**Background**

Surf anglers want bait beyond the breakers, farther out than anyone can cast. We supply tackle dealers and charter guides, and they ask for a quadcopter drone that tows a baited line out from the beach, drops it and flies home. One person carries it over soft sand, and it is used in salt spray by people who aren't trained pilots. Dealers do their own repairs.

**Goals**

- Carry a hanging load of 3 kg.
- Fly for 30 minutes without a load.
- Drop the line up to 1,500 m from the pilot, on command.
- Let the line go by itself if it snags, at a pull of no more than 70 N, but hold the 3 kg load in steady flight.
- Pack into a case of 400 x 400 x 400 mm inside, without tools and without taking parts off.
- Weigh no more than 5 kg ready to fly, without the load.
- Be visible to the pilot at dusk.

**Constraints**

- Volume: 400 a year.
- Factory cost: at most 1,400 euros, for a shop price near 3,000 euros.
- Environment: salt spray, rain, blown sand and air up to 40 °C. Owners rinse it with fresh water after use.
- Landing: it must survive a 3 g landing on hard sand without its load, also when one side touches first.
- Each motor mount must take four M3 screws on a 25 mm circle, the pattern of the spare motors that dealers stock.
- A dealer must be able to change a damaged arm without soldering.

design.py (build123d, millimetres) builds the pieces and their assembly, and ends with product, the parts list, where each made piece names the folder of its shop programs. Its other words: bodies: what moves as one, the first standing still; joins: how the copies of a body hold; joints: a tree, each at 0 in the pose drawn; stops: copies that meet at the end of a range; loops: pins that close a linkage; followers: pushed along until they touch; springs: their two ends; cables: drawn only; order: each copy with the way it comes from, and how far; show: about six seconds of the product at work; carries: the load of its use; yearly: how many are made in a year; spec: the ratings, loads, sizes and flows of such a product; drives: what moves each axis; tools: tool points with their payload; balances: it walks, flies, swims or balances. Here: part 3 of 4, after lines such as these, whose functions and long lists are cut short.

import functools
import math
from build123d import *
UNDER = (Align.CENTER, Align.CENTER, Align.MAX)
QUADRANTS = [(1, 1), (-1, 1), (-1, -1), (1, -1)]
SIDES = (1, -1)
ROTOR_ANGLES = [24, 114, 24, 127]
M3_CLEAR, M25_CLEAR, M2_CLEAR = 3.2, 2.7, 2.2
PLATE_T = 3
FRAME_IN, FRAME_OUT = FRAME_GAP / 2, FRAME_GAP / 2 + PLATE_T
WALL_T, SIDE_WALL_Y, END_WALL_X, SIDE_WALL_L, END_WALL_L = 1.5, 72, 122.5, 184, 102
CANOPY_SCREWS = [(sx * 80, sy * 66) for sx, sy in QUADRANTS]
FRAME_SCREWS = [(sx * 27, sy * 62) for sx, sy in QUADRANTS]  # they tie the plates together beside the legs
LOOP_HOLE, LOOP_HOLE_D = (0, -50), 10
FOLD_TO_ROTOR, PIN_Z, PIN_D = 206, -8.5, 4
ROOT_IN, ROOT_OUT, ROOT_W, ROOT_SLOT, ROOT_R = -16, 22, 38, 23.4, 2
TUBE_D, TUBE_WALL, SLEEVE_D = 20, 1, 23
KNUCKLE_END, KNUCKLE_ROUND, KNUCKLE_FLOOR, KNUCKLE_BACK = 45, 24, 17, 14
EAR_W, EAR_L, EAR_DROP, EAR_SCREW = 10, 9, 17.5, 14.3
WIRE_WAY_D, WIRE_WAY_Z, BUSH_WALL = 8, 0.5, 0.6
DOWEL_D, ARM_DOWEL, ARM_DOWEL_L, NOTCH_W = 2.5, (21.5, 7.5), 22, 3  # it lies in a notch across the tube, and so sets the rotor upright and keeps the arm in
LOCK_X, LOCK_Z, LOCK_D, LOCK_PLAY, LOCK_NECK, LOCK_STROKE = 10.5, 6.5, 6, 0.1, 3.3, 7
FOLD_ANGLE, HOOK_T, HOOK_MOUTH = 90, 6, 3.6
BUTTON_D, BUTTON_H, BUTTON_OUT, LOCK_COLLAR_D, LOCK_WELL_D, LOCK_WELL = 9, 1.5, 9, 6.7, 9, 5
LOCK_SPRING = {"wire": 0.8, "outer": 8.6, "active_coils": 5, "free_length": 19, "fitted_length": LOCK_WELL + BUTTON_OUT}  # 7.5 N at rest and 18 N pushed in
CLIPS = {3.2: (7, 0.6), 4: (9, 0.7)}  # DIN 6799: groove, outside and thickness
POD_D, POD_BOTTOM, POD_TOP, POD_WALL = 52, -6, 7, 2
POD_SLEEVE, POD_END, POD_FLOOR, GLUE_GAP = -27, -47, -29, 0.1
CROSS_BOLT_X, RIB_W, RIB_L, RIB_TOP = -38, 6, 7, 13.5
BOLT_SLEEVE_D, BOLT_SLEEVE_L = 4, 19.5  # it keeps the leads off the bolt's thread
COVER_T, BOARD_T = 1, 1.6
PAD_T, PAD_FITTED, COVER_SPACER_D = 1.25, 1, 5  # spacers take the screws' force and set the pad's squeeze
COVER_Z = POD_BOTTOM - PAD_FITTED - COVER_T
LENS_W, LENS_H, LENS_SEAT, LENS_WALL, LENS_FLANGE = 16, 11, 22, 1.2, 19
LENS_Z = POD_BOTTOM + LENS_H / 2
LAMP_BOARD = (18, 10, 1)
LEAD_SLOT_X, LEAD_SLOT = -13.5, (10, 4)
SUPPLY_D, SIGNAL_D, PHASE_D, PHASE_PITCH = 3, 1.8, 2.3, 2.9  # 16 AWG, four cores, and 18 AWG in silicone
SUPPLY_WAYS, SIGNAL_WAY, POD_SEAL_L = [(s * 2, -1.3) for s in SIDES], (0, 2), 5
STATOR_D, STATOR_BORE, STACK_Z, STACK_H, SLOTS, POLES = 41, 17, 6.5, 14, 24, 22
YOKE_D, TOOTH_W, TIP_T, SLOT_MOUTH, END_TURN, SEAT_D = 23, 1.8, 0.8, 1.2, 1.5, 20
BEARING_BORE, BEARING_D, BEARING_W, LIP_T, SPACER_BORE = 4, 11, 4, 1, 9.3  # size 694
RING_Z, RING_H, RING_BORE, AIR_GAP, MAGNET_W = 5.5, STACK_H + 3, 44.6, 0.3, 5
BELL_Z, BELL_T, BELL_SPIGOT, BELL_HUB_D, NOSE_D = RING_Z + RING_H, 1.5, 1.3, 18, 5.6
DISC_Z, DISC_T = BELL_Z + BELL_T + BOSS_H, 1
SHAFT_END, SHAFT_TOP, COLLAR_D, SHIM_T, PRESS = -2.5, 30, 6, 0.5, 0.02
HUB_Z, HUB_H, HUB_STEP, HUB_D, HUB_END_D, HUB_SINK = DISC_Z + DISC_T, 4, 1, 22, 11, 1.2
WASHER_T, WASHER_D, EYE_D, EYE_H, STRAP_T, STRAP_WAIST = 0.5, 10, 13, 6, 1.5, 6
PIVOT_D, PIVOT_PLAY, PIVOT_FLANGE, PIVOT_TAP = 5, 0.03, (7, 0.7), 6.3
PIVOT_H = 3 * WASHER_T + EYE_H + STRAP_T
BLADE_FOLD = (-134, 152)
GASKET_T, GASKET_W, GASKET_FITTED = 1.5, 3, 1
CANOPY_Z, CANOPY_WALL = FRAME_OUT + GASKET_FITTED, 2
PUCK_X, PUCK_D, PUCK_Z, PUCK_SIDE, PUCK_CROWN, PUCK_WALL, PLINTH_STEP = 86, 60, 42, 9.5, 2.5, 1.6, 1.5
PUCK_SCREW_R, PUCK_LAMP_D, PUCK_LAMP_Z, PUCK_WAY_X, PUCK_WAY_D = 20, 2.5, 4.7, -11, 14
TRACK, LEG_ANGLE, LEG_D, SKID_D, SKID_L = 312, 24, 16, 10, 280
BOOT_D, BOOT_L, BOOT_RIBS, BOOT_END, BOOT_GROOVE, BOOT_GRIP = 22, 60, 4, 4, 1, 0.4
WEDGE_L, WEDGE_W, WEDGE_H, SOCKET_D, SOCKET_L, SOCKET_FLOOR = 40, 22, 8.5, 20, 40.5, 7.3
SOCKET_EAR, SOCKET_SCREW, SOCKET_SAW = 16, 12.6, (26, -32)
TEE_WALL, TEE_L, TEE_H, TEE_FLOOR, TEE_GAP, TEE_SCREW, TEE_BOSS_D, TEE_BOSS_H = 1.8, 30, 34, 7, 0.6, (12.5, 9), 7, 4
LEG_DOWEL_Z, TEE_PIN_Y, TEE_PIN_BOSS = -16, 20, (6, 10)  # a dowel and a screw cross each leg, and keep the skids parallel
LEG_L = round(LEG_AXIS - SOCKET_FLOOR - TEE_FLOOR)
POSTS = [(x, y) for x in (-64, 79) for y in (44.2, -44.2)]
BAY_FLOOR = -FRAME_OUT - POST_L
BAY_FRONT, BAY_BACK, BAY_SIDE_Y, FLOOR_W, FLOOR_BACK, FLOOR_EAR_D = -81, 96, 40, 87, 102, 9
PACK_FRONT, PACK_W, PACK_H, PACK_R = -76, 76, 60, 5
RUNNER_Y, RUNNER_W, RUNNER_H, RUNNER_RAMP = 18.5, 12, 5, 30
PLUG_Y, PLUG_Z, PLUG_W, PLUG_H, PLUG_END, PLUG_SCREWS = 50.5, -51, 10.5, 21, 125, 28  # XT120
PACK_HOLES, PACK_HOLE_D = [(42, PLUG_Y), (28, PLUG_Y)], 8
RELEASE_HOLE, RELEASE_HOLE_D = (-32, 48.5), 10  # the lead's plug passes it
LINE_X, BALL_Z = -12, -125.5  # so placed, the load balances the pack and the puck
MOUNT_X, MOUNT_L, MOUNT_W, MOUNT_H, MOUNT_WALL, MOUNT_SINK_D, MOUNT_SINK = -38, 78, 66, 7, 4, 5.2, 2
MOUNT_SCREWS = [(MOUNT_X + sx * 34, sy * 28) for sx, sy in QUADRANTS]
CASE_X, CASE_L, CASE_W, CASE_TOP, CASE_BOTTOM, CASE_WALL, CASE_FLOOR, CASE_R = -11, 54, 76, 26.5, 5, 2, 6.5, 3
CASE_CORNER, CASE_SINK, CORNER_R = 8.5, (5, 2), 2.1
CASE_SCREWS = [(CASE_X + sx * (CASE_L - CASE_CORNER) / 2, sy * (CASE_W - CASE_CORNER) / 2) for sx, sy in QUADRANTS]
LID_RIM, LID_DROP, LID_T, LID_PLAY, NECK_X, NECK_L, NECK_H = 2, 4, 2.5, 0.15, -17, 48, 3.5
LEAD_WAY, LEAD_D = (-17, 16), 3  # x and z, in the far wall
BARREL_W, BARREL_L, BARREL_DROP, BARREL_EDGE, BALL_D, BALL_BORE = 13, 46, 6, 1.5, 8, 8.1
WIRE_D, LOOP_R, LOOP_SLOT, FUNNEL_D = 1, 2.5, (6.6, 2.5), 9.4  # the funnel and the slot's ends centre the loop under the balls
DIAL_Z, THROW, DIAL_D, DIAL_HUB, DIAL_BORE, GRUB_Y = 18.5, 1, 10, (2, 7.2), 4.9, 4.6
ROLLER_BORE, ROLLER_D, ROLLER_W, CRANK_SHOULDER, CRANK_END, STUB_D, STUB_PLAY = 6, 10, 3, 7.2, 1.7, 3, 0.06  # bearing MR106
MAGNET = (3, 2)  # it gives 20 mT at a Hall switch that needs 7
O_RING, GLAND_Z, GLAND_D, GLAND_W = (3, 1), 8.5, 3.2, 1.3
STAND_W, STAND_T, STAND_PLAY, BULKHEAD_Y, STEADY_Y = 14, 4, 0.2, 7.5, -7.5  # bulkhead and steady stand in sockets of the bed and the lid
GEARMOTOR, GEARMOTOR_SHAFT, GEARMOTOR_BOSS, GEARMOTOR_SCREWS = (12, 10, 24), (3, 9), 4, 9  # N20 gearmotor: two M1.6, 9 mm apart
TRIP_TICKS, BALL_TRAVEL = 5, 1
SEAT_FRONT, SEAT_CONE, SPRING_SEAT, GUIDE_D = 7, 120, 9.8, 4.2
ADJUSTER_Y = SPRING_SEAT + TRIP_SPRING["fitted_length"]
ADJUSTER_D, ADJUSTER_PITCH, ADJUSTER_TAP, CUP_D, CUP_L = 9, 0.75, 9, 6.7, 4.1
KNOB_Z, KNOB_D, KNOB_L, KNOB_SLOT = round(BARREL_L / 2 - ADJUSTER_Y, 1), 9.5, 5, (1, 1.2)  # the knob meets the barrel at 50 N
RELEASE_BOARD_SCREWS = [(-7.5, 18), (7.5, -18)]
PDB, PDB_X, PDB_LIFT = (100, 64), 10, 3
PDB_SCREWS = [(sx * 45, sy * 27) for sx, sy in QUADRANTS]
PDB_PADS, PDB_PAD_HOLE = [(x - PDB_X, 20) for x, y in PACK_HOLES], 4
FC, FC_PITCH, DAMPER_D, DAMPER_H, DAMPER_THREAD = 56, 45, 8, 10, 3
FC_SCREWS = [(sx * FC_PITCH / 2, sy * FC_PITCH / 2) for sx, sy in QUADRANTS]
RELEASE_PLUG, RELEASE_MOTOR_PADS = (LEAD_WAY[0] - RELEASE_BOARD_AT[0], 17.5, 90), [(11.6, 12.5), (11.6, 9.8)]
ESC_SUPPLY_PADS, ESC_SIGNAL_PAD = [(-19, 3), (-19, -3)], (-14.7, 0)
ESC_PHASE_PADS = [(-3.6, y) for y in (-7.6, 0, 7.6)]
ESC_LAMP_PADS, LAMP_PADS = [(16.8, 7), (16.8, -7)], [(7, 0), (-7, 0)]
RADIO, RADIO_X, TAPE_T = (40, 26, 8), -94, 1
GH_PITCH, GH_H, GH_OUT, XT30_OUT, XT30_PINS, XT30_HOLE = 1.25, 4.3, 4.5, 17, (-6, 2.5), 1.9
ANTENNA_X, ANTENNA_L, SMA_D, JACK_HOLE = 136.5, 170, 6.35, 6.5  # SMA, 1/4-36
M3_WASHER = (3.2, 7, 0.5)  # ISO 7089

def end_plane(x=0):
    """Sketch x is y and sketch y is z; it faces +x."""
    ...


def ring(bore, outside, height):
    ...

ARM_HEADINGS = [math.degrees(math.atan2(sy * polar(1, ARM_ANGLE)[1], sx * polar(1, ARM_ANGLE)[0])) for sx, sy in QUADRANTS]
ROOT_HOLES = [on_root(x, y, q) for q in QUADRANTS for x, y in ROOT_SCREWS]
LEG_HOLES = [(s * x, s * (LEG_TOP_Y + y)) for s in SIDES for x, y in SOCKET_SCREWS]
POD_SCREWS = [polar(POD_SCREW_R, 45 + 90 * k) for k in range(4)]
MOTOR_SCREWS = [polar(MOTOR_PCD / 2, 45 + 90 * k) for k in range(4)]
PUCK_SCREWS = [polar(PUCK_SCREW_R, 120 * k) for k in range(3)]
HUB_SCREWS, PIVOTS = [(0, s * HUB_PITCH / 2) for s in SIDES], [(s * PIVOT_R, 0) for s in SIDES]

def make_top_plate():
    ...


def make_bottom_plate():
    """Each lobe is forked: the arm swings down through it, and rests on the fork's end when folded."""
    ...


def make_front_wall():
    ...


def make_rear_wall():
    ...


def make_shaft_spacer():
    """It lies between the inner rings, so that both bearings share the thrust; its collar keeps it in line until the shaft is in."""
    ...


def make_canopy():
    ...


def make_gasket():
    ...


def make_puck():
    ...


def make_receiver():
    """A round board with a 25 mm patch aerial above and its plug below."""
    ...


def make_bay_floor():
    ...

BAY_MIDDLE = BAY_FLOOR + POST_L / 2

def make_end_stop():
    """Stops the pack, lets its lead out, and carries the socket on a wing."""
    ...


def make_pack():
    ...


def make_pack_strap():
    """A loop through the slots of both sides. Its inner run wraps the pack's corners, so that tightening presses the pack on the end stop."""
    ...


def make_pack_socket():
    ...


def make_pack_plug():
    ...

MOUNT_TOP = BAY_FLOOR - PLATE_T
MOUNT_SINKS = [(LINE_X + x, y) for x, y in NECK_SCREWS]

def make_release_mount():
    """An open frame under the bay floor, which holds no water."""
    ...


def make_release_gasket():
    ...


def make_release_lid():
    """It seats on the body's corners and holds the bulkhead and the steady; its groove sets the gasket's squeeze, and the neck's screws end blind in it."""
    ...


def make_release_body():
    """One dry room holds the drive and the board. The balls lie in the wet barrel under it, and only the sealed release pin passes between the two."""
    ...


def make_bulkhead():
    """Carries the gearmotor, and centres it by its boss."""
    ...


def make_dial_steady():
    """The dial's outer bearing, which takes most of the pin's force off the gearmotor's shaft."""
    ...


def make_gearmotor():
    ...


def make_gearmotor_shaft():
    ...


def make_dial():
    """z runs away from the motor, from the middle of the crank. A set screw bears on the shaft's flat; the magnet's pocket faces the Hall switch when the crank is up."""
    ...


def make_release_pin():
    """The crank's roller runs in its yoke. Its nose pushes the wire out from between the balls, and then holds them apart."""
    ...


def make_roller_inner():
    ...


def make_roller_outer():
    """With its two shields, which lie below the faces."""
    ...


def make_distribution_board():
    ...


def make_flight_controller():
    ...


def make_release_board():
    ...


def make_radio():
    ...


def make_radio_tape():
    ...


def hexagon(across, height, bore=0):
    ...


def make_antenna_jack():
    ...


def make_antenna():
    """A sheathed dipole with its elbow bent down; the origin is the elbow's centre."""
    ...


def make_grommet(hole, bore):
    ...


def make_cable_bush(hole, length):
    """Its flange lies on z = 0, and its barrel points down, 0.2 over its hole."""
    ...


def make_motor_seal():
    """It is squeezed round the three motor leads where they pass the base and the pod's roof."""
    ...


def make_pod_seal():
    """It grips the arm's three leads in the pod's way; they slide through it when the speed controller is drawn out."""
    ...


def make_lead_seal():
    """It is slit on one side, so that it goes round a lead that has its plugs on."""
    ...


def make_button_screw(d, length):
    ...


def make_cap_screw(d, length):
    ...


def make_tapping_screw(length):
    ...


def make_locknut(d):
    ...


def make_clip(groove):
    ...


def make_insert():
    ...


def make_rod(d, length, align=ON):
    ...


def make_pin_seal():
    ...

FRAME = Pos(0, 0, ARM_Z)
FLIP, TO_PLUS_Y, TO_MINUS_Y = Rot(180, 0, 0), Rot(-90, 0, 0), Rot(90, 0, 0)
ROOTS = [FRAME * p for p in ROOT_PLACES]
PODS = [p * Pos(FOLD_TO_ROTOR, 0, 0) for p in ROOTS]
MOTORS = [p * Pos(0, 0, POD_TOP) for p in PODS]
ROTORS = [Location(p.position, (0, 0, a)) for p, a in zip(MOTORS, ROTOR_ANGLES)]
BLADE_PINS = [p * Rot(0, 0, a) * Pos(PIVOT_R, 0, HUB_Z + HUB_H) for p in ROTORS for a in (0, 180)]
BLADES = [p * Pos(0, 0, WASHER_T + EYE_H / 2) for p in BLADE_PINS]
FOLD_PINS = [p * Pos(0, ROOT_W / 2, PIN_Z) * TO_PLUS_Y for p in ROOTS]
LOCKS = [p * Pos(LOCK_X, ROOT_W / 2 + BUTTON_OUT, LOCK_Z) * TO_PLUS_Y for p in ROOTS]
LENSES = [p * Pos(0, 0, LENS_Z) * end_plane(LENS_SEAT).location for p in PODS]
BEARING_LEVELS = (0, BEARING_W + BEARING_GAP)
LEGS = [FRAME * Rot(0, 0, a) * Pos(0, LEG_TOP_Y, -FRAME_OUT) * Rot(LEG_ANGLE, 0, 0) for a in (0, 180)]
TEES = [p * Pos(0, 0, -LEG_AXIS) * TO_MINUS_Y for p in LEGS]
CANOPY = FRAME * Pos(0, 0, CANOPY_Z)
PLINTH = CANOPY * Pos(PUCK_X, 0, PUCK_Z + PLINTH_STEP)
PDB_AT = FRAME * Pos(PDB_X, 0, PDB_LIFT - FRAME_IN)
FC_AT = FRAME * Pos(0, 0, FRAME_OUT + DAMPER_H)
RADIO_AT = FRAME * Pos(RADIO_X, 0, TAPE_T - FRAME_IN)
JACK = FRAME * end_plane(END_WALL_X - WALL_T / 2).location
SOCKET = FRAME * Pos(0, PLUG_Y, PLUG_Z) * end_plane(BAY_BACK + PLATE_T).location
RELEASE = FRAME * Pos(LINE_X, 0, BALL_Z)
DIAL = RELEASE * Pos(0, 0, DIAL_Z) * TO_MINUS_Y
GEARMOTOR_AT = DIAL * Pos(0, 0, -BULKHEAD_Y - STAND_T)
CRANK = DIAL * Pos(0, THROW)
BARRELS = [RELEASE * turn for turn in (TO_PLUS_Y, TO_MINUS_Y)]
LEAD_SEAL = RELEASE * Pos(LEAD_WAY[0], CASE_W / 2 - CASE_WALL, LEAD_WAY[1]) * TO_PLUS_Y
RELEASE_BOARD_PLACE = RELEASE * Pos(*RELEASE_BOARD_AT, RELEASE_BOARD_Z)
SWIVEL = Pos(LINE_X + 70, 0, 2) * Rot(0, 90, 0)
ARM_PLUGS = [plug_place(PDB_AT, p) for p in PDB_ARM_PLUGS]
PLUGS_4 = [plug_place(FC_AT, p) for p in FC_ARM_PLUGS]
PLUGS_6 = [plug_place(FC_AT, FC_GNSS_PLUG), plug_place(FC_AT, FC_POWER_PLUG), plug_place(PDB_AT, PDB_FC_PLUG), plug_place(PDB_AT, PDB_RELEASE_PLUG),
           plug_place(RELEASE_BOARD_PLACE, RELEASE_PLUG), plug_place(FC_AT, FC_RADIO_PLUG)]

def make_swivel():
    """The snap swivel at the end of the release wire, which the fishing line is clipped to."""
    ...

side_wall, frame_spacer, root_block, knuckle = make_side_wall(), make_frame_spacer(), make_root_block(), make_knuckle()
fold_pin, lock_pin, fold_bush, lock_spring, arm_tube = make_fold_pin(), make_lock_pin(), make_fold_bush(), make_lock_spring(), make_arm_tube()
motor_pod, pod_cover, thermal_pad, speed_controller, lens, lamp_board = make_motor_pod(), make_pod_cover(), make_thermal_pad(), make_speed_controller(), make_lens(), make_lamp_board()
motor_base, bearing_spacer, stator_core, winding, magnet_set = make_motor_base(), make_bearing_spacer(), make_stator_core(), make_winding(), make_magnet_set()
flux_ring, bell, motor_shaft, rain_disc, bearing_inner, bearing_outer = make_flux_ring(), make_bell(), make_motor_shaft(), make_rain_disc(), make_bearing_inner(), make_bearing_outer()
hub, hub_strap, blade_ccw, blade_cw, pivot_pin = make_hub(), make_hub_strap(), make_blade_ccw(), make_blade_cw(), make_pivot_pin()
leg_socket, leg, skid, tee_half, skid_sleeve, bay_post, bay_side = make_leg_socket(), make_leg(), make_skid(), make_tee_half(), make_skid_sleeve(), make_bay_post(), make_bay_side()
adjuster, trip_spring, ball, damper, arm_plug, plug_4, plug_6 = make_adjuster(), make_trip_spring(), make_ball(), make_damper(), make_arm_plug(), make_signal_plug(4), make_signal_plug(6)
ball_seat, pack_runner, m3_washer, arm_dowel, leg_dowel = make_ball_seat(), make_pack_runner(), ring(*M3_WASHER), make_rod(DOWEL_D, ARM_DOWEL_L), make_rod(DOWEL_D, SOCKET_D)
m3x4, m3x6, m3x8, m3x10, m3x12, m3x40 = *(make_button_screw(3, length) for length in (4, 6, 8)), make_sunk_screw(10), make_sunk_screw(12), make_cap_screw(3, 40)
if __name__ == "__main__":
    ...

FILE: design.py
    m25x6, m25x8, m25x10 = (make_button_screw(2.5, length) for length in (6, 8, 10))
    pinch_screw, m25x25, tee_screw, m2x5, m16x4 = make_cap_screw(3, 10), make_cap_screw(2.5, 25), make_cap_screw(2.5, 12), make_cap_screw(2, 5), make_cap_screw(1.6, 4)
    m3_nut, m25_nut, small_clip, large_clip, puck_screw = make_locknut(3), make_locknut(2.5), make_clip(3.2), make_clip(4), make_tapping_screw(8)
    shim, blade_washer, wave_washer = ring(4.05, 8, SHIM_T), ring(PIVOT_D + 0.1, WASHER_D, WASHER_T), ring(PIVOT_D + 0.3, WASHER_D, WASHER_T)
    insert, board_spacer, cover_spacer, pack_grommet = make_insert(), ring(M3_CLEAR, 6, PDB_LIFT), ring(M25_CLEAR, COVER_SPACER_D, PAD_FITTED), make_grommet(PACK_HOLE_D, 5.5)
    knuckle_bush, pod_seal, motor_seal = make_cable_bush(WIRE_WAY_D, KNUCKLE_FLOOR - KNUCKLE_BACK), make_pod_seal(), make_motor_seal()
    bolt_sleeve, shaft_spacer = ring(M25_CLEAR, BOLT_SLEEVE_D, BOLT_SLEEVE_L), make_shaft_spacer()
    assembly = Compound(children=[
        FRAME * Pos(0, 0, -FRAME_OUT) * make_bottom_plate(),  # Bottom plate-1
        FRAME * Pos(0, 0, FRAME_IN) * make_top_plate(),  # Top plate-1
        *[FRAME * Pos(0, s * SIDE_WALL_Y + WALL_T / 2) * TO_MINUS_Y * side_wall for s in SIDES],  # Side wall
        FRAME * end_plane(-END_WALL_X - WALL_T / 2).location * make_front_wall(),  # Front wall-1
        JACK * make_rear_wall(),  # Rear wall-1
        *[FRAME * Pos(x, y, -FRAME_IN) * frame_spacer for x, y in CANOPY_SCREWS + FRAME_SCREWS],  # Frame spacer
        *[FRAME * Pos(x, y, -FRAME_OUT) * FLIP * m3x40 for x, y in CANOPY_SCREWS + FRAME_SCREWS],  # Through screw
        *[FRAME * Pos(x, y, FRAME_OUT) * m3_nut for x, y in FRAME_SCREWS],  # Frame nut
        *[p * root_block for p in ROOTS],  # Root block
        *[FRAME * Pos(x, y, -FRAME_OUT) * FLIP * m3x8 for x, y in ROOT_HOLES],  # Lower root screw
        *[FRAME * Pos(x, y, FRAME_OUT) * m3x8 for x, y in ROOT_HOLES],  # Upper root screw
        *[p * fold_pin for p in FOLD_PINS],  # Fold pin
        *[p * Pos(0, 0, -ROOT_W - 0.1 - CLIPS[3.2][1]) * small_clip for p in FOLD_PINS],  # Fold clip
        *[p * lock_pin for p in LOCKS],  # Lock pin
        *[p * Pos(0, 0, -ROOT_W - BUTTON_OUT - CLIPS[4][1]) * large_clip for p in LOCKS],  # Lock clip
        *[p * FLIP * lock_spring for p in LOCKS],  # Lock spring
        *[p * knuckle for p in ROOTS],  # Knuckle
        *[p * Pos(0, s * SLEEVE_D / 2, PIN_Z) * Rot(s * 90, 0, 0) * fold_bush for p in ROOTS for s in SIDES],  # Fold bush
        *[p * Pos(KNUCKLE_END - EAR_L / 2, EAR_W / 2, -EAR_SCREW) * TO_PLUS_Y * pinch_screw for p in ROOTS],  # Knuckle screw
        *[p * Pos(KNUCKLE_FLOOR, 0, WIRE_WAY_Z) * Rot(0, 90, 0) * knuckle_bush for p in ROOTS],  # Knuckle bush
        *[p * Pos(ARM_DOWEL[0], ARM_DOWEL_L / 2, ARM_DOWEL[1]) * TO_MINUS_Y * arm_dowel for p in ROOTS],  # Arm dowel
        *[p * Pos(POD_FLOOR) * arm_tube for p in PODS],  # Arm tube

        *[p * motor_pod for p in PODS],  # Motor pod
        *[p * Pos(POD_FLOOR) * pod_seal for p in PODS],  # Pod seal
        *[p * Pos(LEAD_SLOT_X, 0, -POD_WALL) * motor_seal for p in MOTORS],  # Motor seal
        *[p * Pos(CROSS_BOLT_X, 0, -BOLT_SLEEVE_L / 2) * bolt_sleeve for p in PODS],  # Bolt sleeve
        *[p * Pos(CROSS_BOLT_X, 0, -SLEEVE_D / 2) * FLIP * m25x25 for p in PODS],  # Cross bolt
        *[p * Pos(0, 0, POD_BOTTOM) * speed_controller for p in PODS],  # Speed controller
        *[p * Pos(0, 0, COVER_Z + COVER_T) * thermal_pad for p in PODS],  # Thermal pad
        *[p * Pos(x, y, COVER_Z + COVER_T) * cover_spacer for p in PODS for x, y in POD_SCREWS],  # Cover spacer
        *[p * Pos(0, 0, COVER_Z) * pod_cover for p in PODS],  # Pod cover
        *[p * Pos(x, y, COVER_Z) * FLIP * m25x8 for p in PODS for x, y in POD_SCREWS],  # Cover screw
        *[p * lens for p in LENSES],  # Lens
        *[p * Pos(0, 0, -LENS_WALL - LAMP_BOARD[2]) * lamp_board for p in LENSES],  # Lamp board
        *[p * motor_base for p in MOTORS],  # Motor base
        *[p * Pos(x, y, -POD_WALL) * FLIP * m3x6 for p in MOTORS for x, y in MOTOR_SCREWS],  # Motor screw
        *[p * Pos(0, 0, z) * bearing_outer for p in MOTORS for z in BEARING_LEVELS],  # Bearing outer ring
        *[p * Pos(0, 0, z) * bearing_inner for p in MOTORS for z in BEARING_LEVELS],  # Bearing inner ring
        *[p * Pos(0, 0, BEARING_W) * bearing_spacer for p in MOTORS],  # Bearing spacer
        *[p * Pos(0, 0, BEARING_W) * shaft_spacer for p in ROTORS],  # Shaft spacer
        *[p * Pos(0, 0, STACK_Z) * stator_core for p in MOTORS],  # Stator core
        *[p * Pos(0, 0, STACK_Z) * winding for p in MOTORS],  # Stator winding
        *[p * Pos(0, 0, STACK_Z) * magnet_set for p in ROTORS],  # Rotor magnets
        *[p * Pos(0, 0, RING_Z) * flux_ring for p in ROTORS],  # Flux ring
        *[p * Pos(0, 0, BELL_Z) * bell for p in ROTORS],  # Bell
        *[p * motor_shaft for p in ROTORS],  # Motor shaft
        *[p * Pos(0, 0, -SHIM_T) * shim for p in ROTORS],  # Shaft shim
        *[p * Pos(0, 0, -SHIM_T - CLIPS[3.2][1]) * small_clip for p in ROTORS],  # Shaft clip
        *[p * Pos(0, 0, DISC_Z) * rain_disc for p in ROTORS],  # Rain disc
        *[p * Pos(0, 0, HUB_Z) * hub for p in ROTORS],  # Hub
        *[p * Pos(x, y, HUB_Z + HUB_H - HUB_SINK) * m3x8 for p in ROTORS for x, y in HUB_SCREWS],  # Hub screw
        *[p * Pos(0, 0, HUB_Z + HUB_H + PIVOT_H - STRAP_T) * hub_strap for p in ROTORS],  # Hub strap
        *[p * blade_ccw for p in BLADES[0:2] + BLADES[4:6]],  # Blade CCW
        *[p * blade_cw for p in BLADES[2:4] + BLADES[6:8]],  # Blade CW
        *[p * Pos(0, 0, z) * blade_washer for p in BLADE_PINS for z in (0, WASHER_T + EYE_H)],  # Blade washer
        *[p * Pos(0, 0, 2 * WASHER_T + EYE_H) * wave_washer for p in BLADE_PINS],  # Wave washer
        *[p * pivot_pin for p in BLADE_PINS],  # Pivot pin
        *[p * Pos(0, 0, PIVOT_H) * m3_washer for p in BLADE_PINS],  # Pivot washer
        *[p * Pos(0, 0, PIVOT_H + M3_WASHER[2]) * m3x6 for p in BLADE_PINS],  # Pivot screw
        FRAME * Pos(0, 0, FRAME_OUT) * make_gasket(),  # Canopy gasket-1
        CANOPY * make_canopy(),  # Canopy-1
        *[CANOPY * Pos(x, y, -GASKET_FITTED) * FLIP * insert for x, y in CANOPY_SCREWS],  # Canopy insert
        PLINTH * Pos(0, 0, -PLINTH_STEP) * make_puck(),  # Puck-1
        PLINTH * Pos(0, 0.2 - PUCK_D / 2, PUCK_LAMP_Z - PLINTH_STEP) * TO_PLUS_Y * make_rod(PUCK_LAMP_D + 0.08, 3),  # Light pipe-1
        PLINTH * make_receiver(),  # Satellite receiver-1
        *[PLINTH * Pos(x, y, -CANOPY_WALL) * FLIP * puck_screw for x, y in PUCK_SCREWS],  # Puck screw
        *[p * leg_socket for p in LEGS],  # Leg socket
        *[FRAME * Pos(x, y, -FRAME_IN) * m3x8 for x, y in LEG_HOLES],  # Socket screw
        *[p * Pos(SOCKET_SCREW, EAR_W / 2, EAR_L / 2 - SOCKET_L) * TO_PLUS_Y * pinch_screw for p in LEGS],  # Leg screw
        *[p * Pos(0, 0, -SOCKET_FLOOR - LEG_L) * leg for p in LEGS],  # Leg
        *[p * Pos(0, SOCKET_D / 2, LEG_DOWEL_Z) * TO_MINUS_Y * leg_dowel for p in LEGS],  # Leg dowel
        *[p * Pos(0, TEE_PIN_Y, TEE_PIN_BOSS[1]) * m25x25 for p in TEES],  # Leg bolt
        *[p * Pos(0, TEE_PIN_Y, -TEE_PIN_BOSS[1]) * FLIP * m25_nut for p in TEES],  # Leg nut
        *[p * Rot(0, a, 0) * tee_half for p in TEES for a in (0, 180)],  # Tee half
        *[p * Pos(s * TEE_SCREW[0], TEE_SCREW[1], TEE_BOSS_H) * tee_screw for p in TEES for s in SIDES],  # Tee screw
        *[p * Pos(s * TEE_SCREW[0], TEE_SCREW[1], -TEE_BOSS_H) * FLIP * Rot(0, 0, 30) * m25_nut for p in TEES for s in SIDES],  # Tee nut
        *[p * Rot(0, 90, 0) * skid for p in TEES],  # Skid
        *[p * Rot(0, s * 90, 0) * Pos(0, 0, SKID_L / 2 - BOOT_L) * skid_sleeve for p in TEES for s in SIDES],  # Skid sleeve
        *[FRAME * Pos(x, y, BAY_FLOOR) * bay_post for x, y in POSTS],  # Bay post
        *[FRAME * Pos(x, y, -FRAME_IN) * m3x8 for x, y in POSTS],  # Upper post screw
        *[FRAME * Pos(x, y, MOUNT_TOP) * FLIP * m3x8 for x, y in POSTS],  # Lower post screw
        FRAME * Pos(0, 0, MOUNT_TOP) * make_bay_floor(),  # Bay floor-1
        *[FRAME * Pos(0, s * BAY_SIDE_Y + WALL_T / 2, BAY_MIDDLE) * TO_MINUS_Y * bay_side for s in SIDES],  # Bay side
        FRAME * Pos(0, 0, BAY_MIDDLE) * end_plane(BAY_BACK).location * make_end_stop(),  # End stop-1
        *[FRAME * Pos(BAY_FRONT, s * RUNNER_Y, BAY_FLOOR) * pack_runner for s in SIDES],  # Pack runner
        FRAME * Pos(PACK_FRONT, 0, BAY_FLOOR + RUNNER_H) * make_pack(),  # Battery pack-1
        FRAME * Pos(0, 0, BAY_MIDDLE) * make_pack_strap(),  # Pack strap-1
        SOCKET * make_pack_socket(),  # Pack socket-1
        SOCKET * Pos(0, 0, 12) * make_pack_plug(),  # Pack plug-1
        *[SOCKET * Pos(0, s * PLUG_SCREWS / 2, -PLATE_T) * FLIP * m25x6 for s in SIDES],  # Pack socket screw
        *[FRAME * Pos(x, y, -FRAME_OUT) * pack_grommet for x, y in PACK_HOLES],  # Power grommet
        FRAME * Pos(*RELEASE_HOLE, -FRAME_OUT) * make_grommet(RELEASE_HOLE_D, 8),  # Lead grommet-1
        FRAME * Pos(*LOOP_HOLE, FRAME_IN) * make_grommet(LOOP_HOLE_D, 8),  # Deck grommet-1
        FRAME * Pos(0, 0, MOUNT_TOP) * make_release_mount(),  # Release mount-1
        *[FRAME * Pos(x, y, BAY_FLOOR) * m3x10 for x, y in MOUNT_SCREWS],  # Mount screw
        RELEASE * make_release_lid(),  # Release lid-1
        *[FRAME * Pos(x, y, MOUNT_TOP - MOUNT_SINK) * m25x10 for x, y in MOUNT_SINKS],  # Neck screw
        RELEASE * make_release_body(),  # Release body-1
        RELEASE * Pos(0, 0, CASE_TOP + GASKET_FITTED - GASKET_T) * make_release_gasket(),  # Release gasket-1
        *[RELEASE * Pos(x, y, CASE_BOTTOM + CASE_SINK[1]) * FLIP * m25x25 for x, y in CASE_SCREWS],  # Lid screw
        *[RELEASE * Pos(x, y, CASE_TOP + LID_T) * m25_nut for x, y in CASE_SCREWS],  # Lid nut
        GEARMOTOR_AT * make_bulkhead(),  # Bulkhead-1
        GEARMOTOR_AT * make_gearmotor(),  # Gearmotor-1
        GEARMOTOR_AT * make_gearmotor_shaft(),  # Gearmotor shaft-1
        *[GEARMOTOR_AT * Pos(s * GEARMOTOR_SCREWS / 2, 0, STAND_T - 1.8) * m16x4 for s in SIDES],  # Gearmotor screw
        DIAL * make_dial(),  # Dial-1
        DIAL * Pos(0, 0, -STEADY_Y - STAND_T) * make_dial_steady(),  # Dial steady-1
        RELEASE * Pos(0, GRUB_Y, DIAL_Z + DIAL_D / 2) * make_rod(2, 4, UNDER),  # Dial set screw-1
        DIAL * Pos(-DIAL_D / 2, 0, -GRUB_Y) * Rot(0, 90, 0) * make_rod(*MAGNET),  # Dial magnet-1
        CRANK * Pos(0, 0, -ROLLER_W / 2) * make_roller_inner(),  # Roller inner ring-1
        CRANK * Pos(0, 0, -ROLLER_W / 2) * make_roller_outer(),  # Roller outer ring-1
        RELEASE * make_release_pin(),  # Release pin-1
        RELEASE * Pos(0, 0, GLAND_Z) * make_pin_seal(),  # Pin seal-1
        LEAD_SEAL * make_lead_seal(),  # Lead seal-1
        *[p * Pos(0, 0, BALL_D / 2) * ball for p in BARRELS],  # Release ball
        *[p * ball_seat for p in BARRELS],  # Ball seat
        *[p * Pos(0, 0, SPRING_SEAT) * trip_spring for p in BARRELS],  # Trip spring
        *[p * Pos(0, 0, ADJUSTER_Y) * adjuster for p in BARRELS],  # Adjuster
        RELEASE_BOARD_PLACE * make_release_board(),  # Release board-1
        *[RELEASE_BOARD_PLACE * Pos(x, y, BOARD_T) * m2x5 for x, y in RELEASE_BOARD_SCREWS],  # Release board screw
        SWIVEL * make_swivel(),  # Snap swivel-1
        PDB_AT * make_distribution_board(),  # Distribution board-1
        *[PDB_AT * Pos(x, y, -PDB_LIFT) * board_spacer for x, y in PDB_SCREWS],  # Board spacer
        *[PDB_AT * Pos(x, y, -PDB_LIFT - PLATE_T) * FLIP * m3x12 for x, y in PDB_SCREWS],  # Board screw
        *[PDB_AT * Pos(x, y, BOARD_T) * m3_nut for x, y in PDB_SCREWS],  # Board nut
        *[p * arm_plug for p in ARM_PLUGS],  # Arm plug
        FC_AT * make_flight_controller(),  # Flight controller-1
        *[FRAME * Pos(x, y, FRAME_OUT) * damper for x, y in FC_SCREWS],  # Damper
        *[FRAME * Pos(x, y, FRAME_IN) * FLIP * m3_washer for x, y in FC_SCREWS],  # Damper washer
        *[FRAME * Pos(x, y, FRAME_IN - M3_WASHER[2]) * FLIP * m3x6 for x, y in FC_SCREWS],  # Lower damper screw
        *[FC_AT * Pos(x, y, BOARD_T) * m3x4 for x, y in FC_SCREWS],  # Upper damper screw
        *[p * plug_4 for p in PLUGS_4],  # Four-way plug
        *[p * plug_6 for p in PLUGS_6],  # Six-way plug
        RADIO_AT * Pos(0, 0, -TAPE_T) * make_radio_tape(),  # Radio tape-1
        RADIO_AT * make_radio(),  # Radio-1
        JACK * make_antenna_jack(),  # Antenna jack-1
        JACK * Pos(0, 0, WALL_T) * hexagon(8, 2, SMA_D),  # Jack nut-1
        FRAME * Pos(ANTENNA_X) * make_antenna(),  # Antenna-1
    ])


# ---------------------------------------------------------------- the product

ARMS = (1, 2, 3, 4)
SPIN = (1, -1, 1, -1)
X, Y, Z = (1, 0, 0), (0, 1, 0), (0, 0, 1)


def point(place, *xyz):
    return [round(v, 3) for v in (place * Pos(*xyz)).position]


def way(place, xyz):
    return [round(v, 5) for v in ((place * Pos(*xyz)).position - place.position).normalized()]


def back(xyz):
    return tuple(-v for v in xyz)


def via(body, place, xyz, heading):
    return [body, point(place, *xyz), way(place, heading)]


def copies(name, k=None, each=1):
    """The k-th arm's, leg's or rotor's share of a piece's copies."""
    return [f"{name}-{(k - 1) * each + j + 1 if k else j + 1}" for j in range(each)]


def blades(k):
    return copies("Blade CCW" if SPIN[k - 1] > 0 else "Blade CW", (k + 1) // 2, 2)


def made(material, finish, **more):
    return {"material": material, "finish": finish, **more}


def bought(name, finish=None, material=None, grams=None, **more):
    return {"bought": name, **{key: value for key, value in (("finish", finish), ("material", material), ("grams", grams)) if value}, **more}


def thread(male, d, pitch, start, end):
    return {"male": male, "d": d, "pitch": pitch, "from": list(start), "to": list(end)}


LAMINATE, CARBON = "phenolic laminate", "carbon fibre"
ALLOY, SHEET, NYLON = "aluminium 6061-T6", "aluminium 5052-H32", "PA6-GF30"
STAINLESS, HARD_STAINLESS = "stainless steel 316", "stainless steel 420"
CARBON_BLACK, BLACK, BLACK_PLASTIC, RED, WHITE = "#17171a plastic", "#1c1c1e anodised", "#1b1b1d plastic", "#a3161c anodised", "#e6e8ec plastic"
GEARMOTOR_NAME = "N20 metal gear motor 6 V 1.6 A stall, 298:1, 100 rpm, 0.39 N m"
BEARING_NAME = "ball bearing S694-2RS, 4 x 11 x 4, stainless, sealed"
ROLLER_NAME = "ball bearing SMR106-ZZ, 6 x 10 x 3, stainless, shielded"
STATOR_NAME = "wound motor stator 41 x 14, 24 slots, 340 rpm/V, 22.2 V 30 A, epoxy coated"
PACK_PLUG_NAME = "XT120 anti-spark connector, 120 A peak, 60 A lasting"

pieces = {
    **{name: made(LAMINATE, CARBON_BLACK) for name in ("Bottom plate", "Top plate", "Side wall", "Front wall", "Rear wall", "Bay floor", "Bay side", "End stop")},
    **{name: made(CARBON, CARBON_BLACK) for name in ("Leg", "Skid")},  # wrapped tube, its cut ends and holes sealed
    **{name: made(ALLOY, BLACK) for name in ("Root block", "Knuckle", "Arm tube", "Motor pod", "Motor base", "Bell", "Leg socket", "Bay post")},
    "Frame spacer": made(ALLOY, RED),
    "Hub": made(ALLOY, RED),
    "Hub strap": made(SHEET, RED),
    "Rain disc": made(SHEET, BLACK),
    "Pod cover": made(SHEET, BLACK),
    **{name: made(ALLOY, "aluminium") for name in ("Bearing spacer", "Shaft spacer", "Bulkhead")},
    "Flux ring": made("mild steel S235", "black paint"),
    "Motor shaft": made(HARD_STAINLESS, "stainless steel"),
    "Fold pin": made("stainless steel 17-4PH", "stainless steel"),  # aged to yield at about 1,000 MPa
    **{name: made(STAINLESS, "stainless steel") for name in ("Lock pin", "Pivot pin", "Adjuster", "Dial", "Release pin")},
    "Lock spring": made("stainless steel 304", "stainless steel"),
    "Trip spring": made("stainless steel 304", "stainless steel"),
    "Fold bush": made("acetal (POM)", "white plastic"),
    "Ball seat": made("PTFE", "white plastic"),
    **{name: made("acetal (POM)", BLACK_PLASTIC) for name in ("Release body", "Release lid", "Release mount", "Dial steady")},
    **{name: made(NYLON, BLACK_PLASTIC) for name in ("Blade CCW", "Blade CW", "Tee half")},
    "Canopy": made("ASA", WHITE),
    "Puck": made("ASA", WHITE),
    "Lens": made("PC", "#7df0c0 plastic"),
    "Skid sleeve": made("foam", "black rubber"),
    "Canopy gasket": made("foam", "black rubber"),
    "Release gasket": made("foam", "black rubber"),
    "Pack runner": made("foam", "black rubber"),
    "Thermal pad": made("silicone", "#8fa6bd plastic"),
    **{name: made("FR4", "green plastic") for name in ("Speed controller", "Lamp board", "Release board", "Distribution board", "Flight controller")},
}
for name, piece in pieces.items():
    piece["folder"] = name.lower().replace(" ", "_")

# The threads that two made pieces share
pieces["Adjuster"]["threads"] = [thread(True, ADJUSTER_D, ADJUSTER_PITCH, (0, 0, -CUP_L), (0, 0, KNOB_Z - 1.5))]
pieces["Release body"]["threads"] = [thread(False, ADJUSTER_D, ADJUSTER_PITCH, (0, s * BARREL_L / 2, 0), (0, s * (BARREL_L / 2 - ADJUSTER_TAP), 0)) for s in SIDES]

STANDARD = {
    "ISO7380 M3x4": ("Upper damper screw",),
    "ISO7380 M3x6": ("Motor screw", "Lower damper screw", "Pivot screw"),
    "ISO7380 M3x8": ("Lower root screw", "Upper root screw", "Socket screw", "Upper post screw", "Lower post screw", "Hub screw"),
    "ISO10642 M3x10": ("Mount screw",),
    "ISO10642 M3x12": ("Board screw",),
    "ISO4762 M3x40": ("Through screw",),
    "ISO7380 M2.5x6": ("Pack socket screw",),
    "ISO7380 M2.5x8": ("Cover screw",),
    "ISO7380 M2.5x10": ("Neck screw",),
    "ISO4762 M3x10": ("Knuckle screw", "Leg screw"),
    "ISO4762 M2.5x25": ("Cross bolt", "Lid screw", "Leg bolt"),
    "ISO4762 M2.5x12": ("Tee screw",),
    "ISO4762 M2x5": ("Release board screw",),
    "ISO4762 M1.6x4": ("Gearmotor screw",),
    "ISO4026 M2x4": ("Dial set screw",),
    "ISO10511 M3": ("Frame nut", "Board nut"),
    "ISO10511 M2.5": ("Tee nut", "Lid nut", "Leg nut"),
    "ISO7089 M3": ("Pivot washer", "Damper washer"),
    "ISO2338 2.5x22": ("Arm dowel",),
    "ISO2338 2.5x20": ("Leg dowel",),
    "DIN6799 3.2": ("Fold clip", "Shaft clip"),
    "DIN6799 4": ("Lock clip",),
    "TAPPING 2.2x8": ("Puck screw",),
}
pieces |= {name: bought(size, "stainless steel", STAINLESS) for size, names in STANDARD.items() for name in names}
pieces |= {
    "Canopy insert": bought("INSERT M3x5.7"),
    "Release ball": bought("BALL 8", "stainless steel", STAINLESS),
    "Dial magnet": bought("MAGNET 3x2"),  # either way up: the Hall switch answers to both poles
    "Pin seal": bought("ORING 3x1", material="rubber NBR"),
    "Shaft shim": bought("shim washer DIN 988 4 x 8 x 0.5", "stainless steel", STAINLESS),
    "Wave washer": bought("single-wave spring washer 5.3 x 10 x 0.3, 0.95 high when free, 60 N at 0.5", "stainless steel", "stainless spring steel 301"),
    "Blade washer": bought("PTFE washer 5.1 x 10 x 0.5", "white plastic", "PTFE"),
    "Roller outer ring": bought(ROLLER_NAME, "stainless steel", HARD_STAINLESS, 0.5),
    "Roller inner ring": bought(ROLLER_NAME, "stainless steel", HARD_STAINLESS, 0.2),
    "Bearing outer ring": bought(BEARING_NAME, "stainless steel", HARD_STAINLESS, 1.2),
    "Bearing inner ring": bought(BEARING_NAME, "stainless steel", HARD_STAINLESS, 0.5),
    "Stator core": bought(STATOR_NAME, "#3f7f5f paint", "electrical steel M270-35A", 65),
    "Stator winding": bought(STATOR_NAME, "copper", "copper", 33),
    "Rotor magnets": bought("motor rotor magnet set, 22 poles N45SH, for a 41 x 14 stator", "chrome", "mild steel S235", 17.5),
    "Gearmotor": bought(GEARMOTOR_NAME, "brass", "brass C360", 10, threads=[thread(False, 1.6, 0.35, (s * GEARMOTOR_SCREWS / 2, 0, 0), (s * GEARMOTOR_SCREWS / 2, 0, -2.5)) for s in SIDES]),
    "Gearmotor shaft": bought(GEARMOTOR_NAME, "stainless steel", HARD_STAINLESS),
    "Battery pack": bought("lithium battery pack 6S 22.2 V 14000 mAh 140 A, with protection and thermistor", "#202226 plastic", "PVC", 1600),
    "Pack strap": bought("hook-and-loop strap 20 mm", "black fabric", "fabric", 4),
    "Pack socket": bought(PACK_PLUG_NAME + ", panel socket", "#2a2a2a plastic", "PA6", 9, threads=[thread(False, 2.5, 0.45, (0, s * PLUG_SCREWS / 2, 0), (0, s * PLUG_SCREWS / 2, 4)) for s in SIDES]),
    "Pack plug": bought(PACK_PLUG_NAME + ", plug with angled sheath", "#2a2a2a plastic", "PA6", 10),
    "Arm plug": bought("XT30 board socket with plug, 30 A", "yellow plastic", "PA6", 3),
    "Four-way plug": bought("JST GH socket with plug, 4 ways, 1 A", "white plastic", "PA6", 0.3),
    "Six-way plug": bought("JST GH socket with plug, 6 ways, 1 A", "white plastic", "PA6", 0.4),
    "Satellite receiver": bought("GNSS receiver and compass module 5 V 0.3 W", "#2c4f8a plastic", "FR4", 18),
    "Radio": bought("two-way radio module 5 V 1 W", "aluminium", ALLOY, 14),
    "Radio tape": bought("double-sided foam tape 1 mm", "dark grey rubber", "foam"),
    "Antenna jack": bought("SMA bulkhead jack with nut", "brass", "brass C360", 3, threads=[thread(True, SMA_D, 0.706, (0, 0, 0), (0, 0, 9))]),
    "Jack nut": bought("SMA nut 1/4-36", "brass", "brass C360", 0.5, threads=[thread(False, SMA_D, 0.706, (0, 0, 0), (0, 0, 2))]),
    "Antenna": bought("dipole antenna with SMA elbow", BLACK_PLASTIC, "ABS", 16,
                      threads=[thread(False, SMA_D, 0.706, (END_WALL_X + WALL_T / 2 + 2.5 - ANTENNA_X, 0, 0), (END_WALL_X + WALL_T / 2 + 8.5 - ANTENNA_X, 0, 0))]),
    "Damper": bought("rubber bobbin damper 8 x 10, M3 both ends", "#3b6fb5 rubber", "rubber NR", 1.5, threads=[thread(False, 3, 0.5, (0, 0, z), (0, 0, z + s * DAMPER_THREAD)) for z, s in ((0, 1), (DAMPER_H, -1))]),
    "Board spacer": bought("nylon spacer 3.2 x 6 x 3", "white plastic", "PA6"),
    "Cover spacer": bought("nylon spacer 2.7 x 5 x 1", "white plastic", "PA6"),
    "Light pipe": bought("ribbed push-in light pipe for a 2.5 mm hole", "dark grey plastic", "PC"),
    **{name: bought("split rubber grommet for a 10 mm hole", "black rubber", "rubber EPDM") for name in ("Deck grommet", "Lead grommet")},
    "Power grommet": bought("rubber grommet for an 8 mm hole", "black rubber", "rubber EPDM"),
    "Lead seal": bought("split rubber cable seal for a 10 mm hole and a 3 mm lead", "black rubber", "rubber EPDM"),
    "Knuckle bush": bought("rubber cable bush for an 8 mm hole", "black rubber", "rubber EPDM"),
    "Pod seal": bought("three-hole silicone wire seal for a 9 mm hole", "black rubber", "silicone"),
    "Motor seal": bought("three-hole silicone wire seal for a 10 x 4 mm slot", "black rubber", "silicone"),
    "Bolt sleeve": bought("nylon tube 4 x 2.7, 19.5 long", "white plastic", "PA6"),
    "Snap swivel": bought("snap swivel on the release wire", "stainless steel", STAINLESS),
}

bodies, joints, stops, joins, springs, drives, followers = {"frame": []}, [], [], [], [], [], []
folded = []
for k, root, rotor, lock in zip(ARMS, ROOTS, ROTORS, LOCKS):
    arm = f"arm {k}"
    on_arm = {"Knuckle": 1, "Fold bush": 2, "Knuckle screw": 1, "Arm tube": 1, "Motor pod": 1, "Cross bolt": 1, "Speed controller": 1, "Thermal pad": 1, "Cover spacer": 4, "Pod cover": 1, "Cover screw": 4,
              "Lens": 1, "Lamp board": 1, "Motor base": 1, "Motor screw": 4, "Bearing outer ring": 2, "Bearing spacer": 1, "Stator core": 1, "Stator winding": 1,
              "Knuckle bush": 1, "Pod seal": 1, "Motor seal": 1, "Bolt sleeve": 1, "Arm dowel": 1}
    on_rotor = {"Bell": 1, "Flux ring": 1, "Rotor magnets": 1, "Motor shaft": 1, "Bearing inner ring": 2, "Shaft spacer": 1, "Shaft shim": 1, "Shaft clip": 1, "Rain disc": 1, "Hub": 1, "Hub screw": 2,
                "Hub strap": 1, "Blade washer": 4, "Wave washer": 2, "Pivot pin": 2, "Pivot washer": 2, "Pivot screw": 2}
    bodies[arm] = [c for name, n in on_arm.items() for c in copies(name, k, n)]
    bodies[f"rotor {k}"] = [c for name, n in on_rotor.items() for c in copies(name, k, n)]
    bodies[f"lock {k}"] = [f"Lock pin-{k}", f"Lock clip-{k}"]
    # For carrying, the hub is turned across the arm and both blades are laid back along it.
    folded.append({f"rotor {k}": (ARM_HEADINGS[k - 1] + 90 - ROTOR_ANGLES[k - 1]) % 360, f"blade {k}a": 90, f"blade {k}b": -90})
    joints += [
        {"name": f"lock {k}", "type": "slide", "on": "frame", "moves": f"lock {k}", "at": point(lock), "axis": way(lock, back(Z)), "range": [0, LOCK_STROKE]},
        {"name": f"fold {k}", "type": "hinge", "on": "frame", "moves": arm, "at": point(root, 0, 0, PIN_Z), "axis": way(root, Y), "range": [0, FOLD_ANGLE],
         "after": {f"lock {k}": LOCK_STROKE, **folded[-1]}, "holds_by": [f"Lock pin-{k}", f"Knuckle-{k}"]},
        {"name": f"rotor {k}", "type": "hinge", "on": arm, "moves": f"rotor {k}", "at": point(rotor), "axis": list(Z)},
    ]
    for j, (letter, blade) in enumerate(zip("ab", blades(k))):
        bodies[f"blade {k}{letter}"] = [blade]
        joints.append({"name": f"blade {k}{letter}", "type": "hinge", "on": f"rotor {k}", "moves": f"blade {k}{letter}", "at": point(BLADES[2 * k - 2 + j]), "axis": list(Z),
                       "range": sorted(SPIN[k - 1] * a for a in BLADE_FOLD), "holds_by": [f"Blade washer-{4 * k - 2 + 2 * j}", blade]})
    stops += [{"joint": f"fold {k}", "at": 0, "between": [f"Knuckle-{k}", f"Root block-{k}"]}, {"joint": f"fold {k}", "at": FOLD_ANGLE, "between": [f"Knuckle-{k}", "Bottom plate-1"]},
              {"joint": f"lock {k}", "at": 0, "between": [f"Lock clip-{k}", f"Root block-{k}"]}, {"joint": f"lock {k}", "at": LOCK_STROKE, "between": [f"Lock pin-{k}", f"Root block-{k}"]}]
    springs.append({"copy": f"Lock spring-{k}", "from": ["frame", point(lock, 0, 0, -LOCK_SPRING["fitted_length"])], "to": [f"lock {k}", point(lock)]})
    # 340 rpm/V gives 0.028 N m an ampere; a 41 x 14 stator bears 18 A lasting and 29 A peak, and turns 6,000 rpm under load. Hover asks 0.27 N m.
    # With the 3 kg load the centre of mass lies within about 2 mm of the middle, so each rotor lifts 18 N: 0.43 N m and 15 A.
    drives.append({"joint": f"rotor {k}", "by": [f"Stator core-{k}", f"Rotor magnets-{k}"], "rated": 0.5, "peak": 0.8, "speed": 36000, "brake": False})
    joins += [[f"{a}-{k}", f"{b}-{k}", how] for a, b, how in (
        ("Knuckle", "Arm tube", "clamp"), ("Arm tube", "Motor pod", "glue"), ("Lens", "Motor pod", "glue"), ("Lamp board", "Lens", "glue"), ("Stator core", "Motor base", "glue"),
        ("Flux ring", "Bell", "press"), ("Flux ring", "Bell", "glue"), ("Rotor magnets", "Flux ring", "glue"), ("Motor shaft", "Bell", "press"), ("Knuckle bush", "Knuckle", "press"), ("Pod seal", "Motor pod", "press"),
        ("Motor seal", "Motor pod", "press"), ("Arm dowel", "Knuckle", "press"))]
    joins += [[c, f"{seat}-{k}", "press"] for name, seat in (("Fold bush", "Knuckle"), ("Bearing outer ring", "Motor base"), ("Pivot pin", "Hub")) for c in copies(name, k, 2)]
    joins += [[f"Canopy insert-{k}", "Canopy-1", "press"]]  # knurled, and melted in
    joins += [[f"Arm plug-{k}", "Distribution board-1", "solder"], [f"Skid sleeve-{k}", f"Skid-{(k + 1) // 2}", "press"]]

bodies |= {"dial": ["Dial-1", "Roller inner ring-1", "Dial set screw-1", "Dial magnet-1", "Gearmotor shaft-1"], "roller": ["Roller outer ring-1"], "release pin": ["Release pin-1", "Pin seal-1"]}

# One turn of the dial is one stroke of the pin, and one drop. The board limits the motor to 0.83 A, which is the peak torque, and backs it out of a jam.
joints += [{"name": "dial", "type": "hinge", "on": "frame", "moves": "dial", "at": point(DIAL), "axis": list(Y)},
           {"name": "roller", "type": "hinge", "on": "dial", "moves": "roller", "at": point(CRANK), "axis": list(Y)},
           {"name": "release pin", "type": "slide", "on": "frame", "moves": "release pin", "at": point(RELEASE, 0, 0, GLAND_Z), "axis": list(back(Z)), "range": [0, 2 * THROW]}]
loops = [{"between": ["release pin", "dial"], "type": "slot", "at": point(CRANK), "axis": list(Y), "along": list(X)}]
drives.append({"joint": "dial", "by": ["Gearmotor-1", "Gearmotor shaft-1"], "rated": 0.1, "peak": 0.2, "speed": 360, "brake": False})
# Past its last tick an adjuster screws right out, so that the barrel can be rinsed.
for k, barrel in zip((1, 2), BARRELS):
    bodies[f"ball {k}"], bodies[f"adjuster {k}"] = [f"Release ball-{k}", f"Ball seat-{k}"], [f"Adjuster-{k}"]
    joints += [{"name": f"ball {k}", "type": "slide", "on": "frame", "moves": f"ball {k}", "at": point(barrel), "axis": way(barrel, Z), "range": [0, BALL_TRAVEL]},
               {"name": f"adjuster {k}", "type": "screw", "on": "frame", "moves": f"adjuster {k}", "at": point(barrel), "axis": way(barrel, back(Z)), "pitch": ADJUSTER_PITCH,
                "range": [-360 * math.ceil((KNOB_Z + CUP_L) / ADJUSTER_PITCH), 0], "comes_out": True, "holds_by": [f"Trip spring-{k}", f"Adjuster-{k}"]}]
    stops.append({"joint": f"adjuster {k}", "at": 0, "between": [f"Adjuster-{k}", "Release body-1"]})
    followers.append({"joint": f"ball {k}", "between": [f"Release ball-{k}", "Release pin-1"], "toward": -1})
    springs.append({"copy": f"Trip spring-{k}", "from": [f"ball {k}", point(barrel, 0, 0, SPRING_SEAT)], "to": [f"adjuster {k}", point(barrel, 0, 0, ADJUSTER_Y)]})
    joins += [[f"Leg socket-{k}", f"Leg-{k}", "clamp"], *([half, f"{tube}-{k}", how] for half in copies("Tee half", k, 2) for tube, how in (("Leg", "clamp"), ("Skid", "glue")))]
    joins += [[f"Power grommet-{k}", "Bottom plate-1", "snap"], [f"Leg dowel-{k}", f"Leg socket-{k}", "press"], [f"Pack runner-{k}", "Bay floor-1", "glue"]]
joins += [[plug, "Flight controller-1", "solder"] for plug in copies("Four-way plug", each=4)]
joins += [[f"Six-way plug-{k + 1}", f"{board}-1", "solder"] for k, board in enumerate(["Flight controller"] * 2 + ["Distribution board"] * 2 + ["Release board", "Flight controller"])]
joins += [["Roller inner ring-1", "Dial-1", "glue"], ["Dial magnet-1", "Dial-1", "glue"], ["Radio tape-1", "Bottom plate-1", "glue"], ["Radio-1", "Radio tape-1", "glue"],
          ["Lead seal-1", "Release body-1", "snap"], ["Canopy gasket-1", "Top plate-1", "glue"], ["Light pipe-1", "Puck-1", "press"], ["Lead grommet-1", "Bottom plate-1", "snap"],
          ["Deck grommet-1", "Top plate-1", "snap"]]
joins += [["Pack plug-1", "Pack socket-1", "press"]]  # its sprung contacts hold it, and a hand pulls it out

# Rails
#   22.2 V: pack, XT120 anti-spark plug (the hard disconnect), 10 AWG leads, 0.5 milliohm shunt; 20 A in hover, 45 A loaded, 120 A in bursts
#   5 V 3 A: a step-down converter on the distribution board, behind a fuse of its own, for flight controller, receiver and radio
#   6 V 3 A: a second fuse and converter, for the release alone, so that a stalled dial can't reset the flight controller
# Loads
#   each rotor: its pod's speed controller, 30 A, by an XT30 plug and two 16 AWG leads, and three 18 AWG leads to the motor; throttle, telemetry and lamp signals by a four-way lead; position from back-EMF
#   each lamp: switched by its speed controller, which carries its ballast resistors, 20 mA
#   gearmotor: the release board's H-bridge, limited to 0.83 A; the board's Hall switch parks the dial; 6 V on doubled pins and both signals by a six-way lead
#   receiver and compass: a six-way lead to the flight controller; radio: four cores in a six-way plug, which fits no arm's socket, and a coaxial lead to the antenna jack
#   stop: the flight controller disarms all four speed controllers on the radio's command or after landing
RED_LEAD, BLACK_LEAD, SLEEVED = "red rubber", "black rubber", "dark grey rubber"
GH_MOUTH, GH_BACK = (GH_OUT, 0, 2), back(X)
SLACK = (108, 32, -1)  # each arm's leads bow out to here inside the frame; folding draws 11 mm from the bow
PHASE_LOOPS = [(7, 16, -1.5), (14, 12, 1), (-7, 14, 1.5)]  # where each motor lead runs out, where it turns back, and how high
cables = []


def cable(d, finish, *through):
    """A sleeved lead with several cores is one cable"""
    cables.append({"d": d, "finish": finish, "through": list(through)})


# An arm's leads go in bare end first from the knuckle, and come off with the arm. The motor's and the lamp's leads lie in loops in the pod,
# so that the speed controller is soldered, and its joints varnished, outside it.
for k, root, pod, plug, signal, (sx, sy) in zip(ARMS, ROOTS, PODS, ARM_PLUGS, PLUGS_4, QUADRANTS):
    arm, top = f"arm {k}", POD_BOTTOM + BOARD_T
    for s, finish, pad, (y, z) in zip(SIDES, (BLACK_LEAD, RED_LEAD), ESC_SUPPLY_PADS, SUPPLY_WAYS):
        cable(SUPPLY_D, finish, via("frame", plug, (XT30_OUT, s * XT30_PINS[1], 2.6), X), via("frame", plug, (XT30_OUT + 20, 1.6 * s + 7 * sx * sy, 5), (1, 0.15 * sx * sy, 0.15)),
              via("frame", FRAME, (sx * (SLACK[0] - 1.6 * s * sx * sy), sy * SLACK[1], SLACK[2]), (0, sy, 0.2)), via("frame", root, (ROOT_IN - 10, s * 1.6, -0.2), X), via(arm, root, (KNUCKLE_BACK, s * 1.6, -0.2), X),
              via(arm, pod, (CROSS_BOLT_X, s * 3.8, z), X), via(arm, pod, (POD_FLOOR, y, z), X), via(arm, pod, (POD_FLOOR + POD_SEAL_L, y, z), X), via(arm, pod, (pad[0] + 1, pad[1], top + SUPPLY_D / 2), (1, 0.2 * s, -0.3)))
    cable(SIGNAL_D, SLEEVED, via("frame", signal, GH_MOUTH, X), via("frame", FRAME, (sx * 56, sy * 12, FRAME_IN), (sx, sy * 0.1, -0.7)),
          via("frame", FRAME, (sx * SLACK[0], sy * SLACK[1], SLACK[2] + 4), (0, sy, 0)), via("frame", root, (ROOT_IN - 10, 0, 2.2), X),
          via(arm, root, (KNUCKLE_BACK, 0, 2.2), X), via(arm, pod, (CROSS_BOLT_X, 3.1, SIGNAL_WAY[1]), X), via(arm, pod, (POD_FLOOR, *SIGNAL_WAY), X), via(arm, pod, (POD_FLOOR + POD_SEAL_L, *SIGNAL_WAY), X),
          via(arm, pod, (*ESC_SIGNAL_PAD, top + SIGNAL_D / 2), (1, 0, -0.8)))
    for (x, y), slot, (out, turn, high) in zip(ESC_PHASE_PADS, (1, 0, -1), PHASE_LOOPS):
        cable(PHASE_D, BLACK_LEAD, via(arm, pod, (LEAD_SLOT_X, slot * PHASE_PITCH, POD_TOP + STACK_Z - END_TURN), back(Z)), via(arm, pod, (LEAD_SLOT_X, slot * PHASE_PITCH, POD_TOP - POD_WALL), back(Z)),
              via(arm, pod, (x - 2, (slot * PHASE_PITCH + out) / 2, -1.5), (1, out / 12, 0)), via(arm, pod, (turn - 7, out, high), X),
              via(arm, pod, (turn, (out + y) / 2, high), (0, y - out, 0)), via(arm, pod, (turn - 7, y, -1.8), back(X)), via(arm, pod, (x, y, top + PHASE_D / 2), back(X)))
    for (x, y), (across, high), finish in zip(ESC_LAMP_PADS, LAMP_PADS, (RED_LEAD, BLACK_LEAD)):
        cable(0.8, finish, via(arm, pod, (x, y, top), Z), via(arm, pod, (x - 4, y, -0.5), back(X)), via(arm, pod, (x - 18, 1.6 * y, 0.5), back(X)), via(arm, pod, (x - 21, 1.2 * y + math.copysign(6, y), 2), (0, y, 0)),
              via(arm, pod, (x - 14, 1.9 * y, 3.8), (1, -y / 14, 0)), via(arm, pod, (x - 3, across, 3), (1, 0, -0.3)), via(arm, pod, (LENS_SEAT - LENS_WALL - LAMP_BOARD[2], across, LENS_Z + high), X))

for s, finish, (x, y), pad, exit_y in zip(SIDES, (BLACK_LEAD, RED_LEAD), PACK_HOLES, PDB_PADS, (26, 19)):
    z, bend = PLUG_Z + s * 5.5, (y - pad[1]) / 2
    cable(5, finish, via("frame", FRAME, (PLUG_END - 7 - 3 * s, PLUG_Y, PLUG_Z - PLUG_H / 2 + 1), back(Z)), via("frame", FRAME, (PLUG_END - 12 - 3 * s, exit_y + 10, -75), (-0.5, -1, 0)),
          via("frame", FRAME, (BAY_BACK, exit_y - 1, -73), back(X)))
    cable(5, finish, via("frame", FRAME, (BAY_BACK - 4, y, z), back(X)), via("frame", FRAME, (x + 18, y, z), back(X)), via("frame", FRAME, (x, y, z + 18), Z),
          via("frame", PDB_AT, (pad[0], y, BOARD_T), Z), via("frame", PDB_AT, (pad[0], y - bend, BOARD_T + bend), back(Y)), via("frame", PDB_AT, (*pad, BOARD_T), back(Z)))

cable(3, SLEEVED, via("frame", PLUGS_6[2], GH_MOUTH, X), via("frame", FRAME, (*LOOP_HOLE, FRAME_IN - 1), Z), via("frame", PLUGS_6[1], GH_MOUTH, GH_BACK))
cable(3, SLEEVED, via("frame", PLUGS_6[0], GH_MOUTH, X), via("frame", PLINTH, (PUCK_WAY_X, 0, -7), Z))
cable(2, SLEEVED, via("frame", RADIO_AT, (RADIO[0] / 2 + 2.5, 5, RADIO[2] / 2), X), via("frame", FRAME, (-54, 2, FRAME_IN), (0.4, 0, 1)), via("frame", PLUGS_6[5], GH_MOUTH, GH_BACK))
cable(2.5, "#b08850 rubber", via("frame", RADIO_AT, (RADIO[0] / 2 + 3, -7, RADIO[2] / 2), X), via("frame", FRAME, (-30, -2, 8), X), via("frame", FRAME, (70, 0, 8), X), via("frame", JACK, (0, 0, -9), Z))
cable(LEAD_D, SLEEVED, via("frame", PLUGS_6[3], GH_MOUTH, X), via("frame", FRAME, (RELEASE_HOLE[0] + 10, RELEASE_HOLE[1], -4), back(X)), via("frame", FRAME, (*RELEASE_HOLE, -FRAME_IN), back(Z)),
      via("frame", FRAME, (*RELEASE_HOLE, -FRAME_OUT - 2), back(Z)),
      via("frame", LEAD_SEAL, (0, -10, 14), Y), via("frame", LEAD_SEAL, (0, 0, CASE_WALL + 2), back(Z)), via("frame", LEAD_SEAL, (0, 0, -2), back(Z)), via("frame", PLUGS_6[4], GH_MOUTH, GH_BACK))
for s, finish, pad in zip(SIDES, (RED_LEAD, BLACK_LEAD), RELEASE_MOTOR_PADS):
    cable(1, finish, via("frame", GEARMOTOR_AT, (-5.7, s * 1.5, 1.5 - GEARMOTOR[2]), back(X)), via("frame", RELEASE, (-9.4, 26, DIAL_Z + 1.5 + s), back(Y)),
          via("frame", RELEASE_BOARD_PLACE, (*pad, BOARD_T), back(Z)))
# The release wire: its loop lies over the point where the balls touch, and the swivel at its end takes the fishing line.
LOOP_Z = -0.4
cable(WIRE_D, "stainless steel", via("frame", RELEASE, (-WIRE_D / 2, 0, -22), Z), via("frame", RELEASE, (-LOOP_R, 0, LOOP_Z), Z), via("frame", RELEASE, (0, 0, LOOP_Z + LOOP_R), X),
      via("frame", RELEASE, (LOOP_R, 0, LOOP_Z), back(Z)), via("frame", RELEASE, (WIRE_D / 2, 0, -22), back(Z)), via("frame", Pos(LINE_X), (0, 0, 20), back(Z)),
      via("frame", Pos(LINE_X), (18, 0, 2), X), via("frame", SWIVEL, (0, 0, 0), Z))


def put(names, side, travel, place=Pos()):
    return {"put": [names] if isinstance(names, str) else names, "from": way(place, side), "travel": travel}


def group(name, first, *steps):
    return {"group": name, "steps": [{"put": [first] if isinstance(first, str) else first}, *steps]}


UP, DOWN = Z, back(Z)
order = []
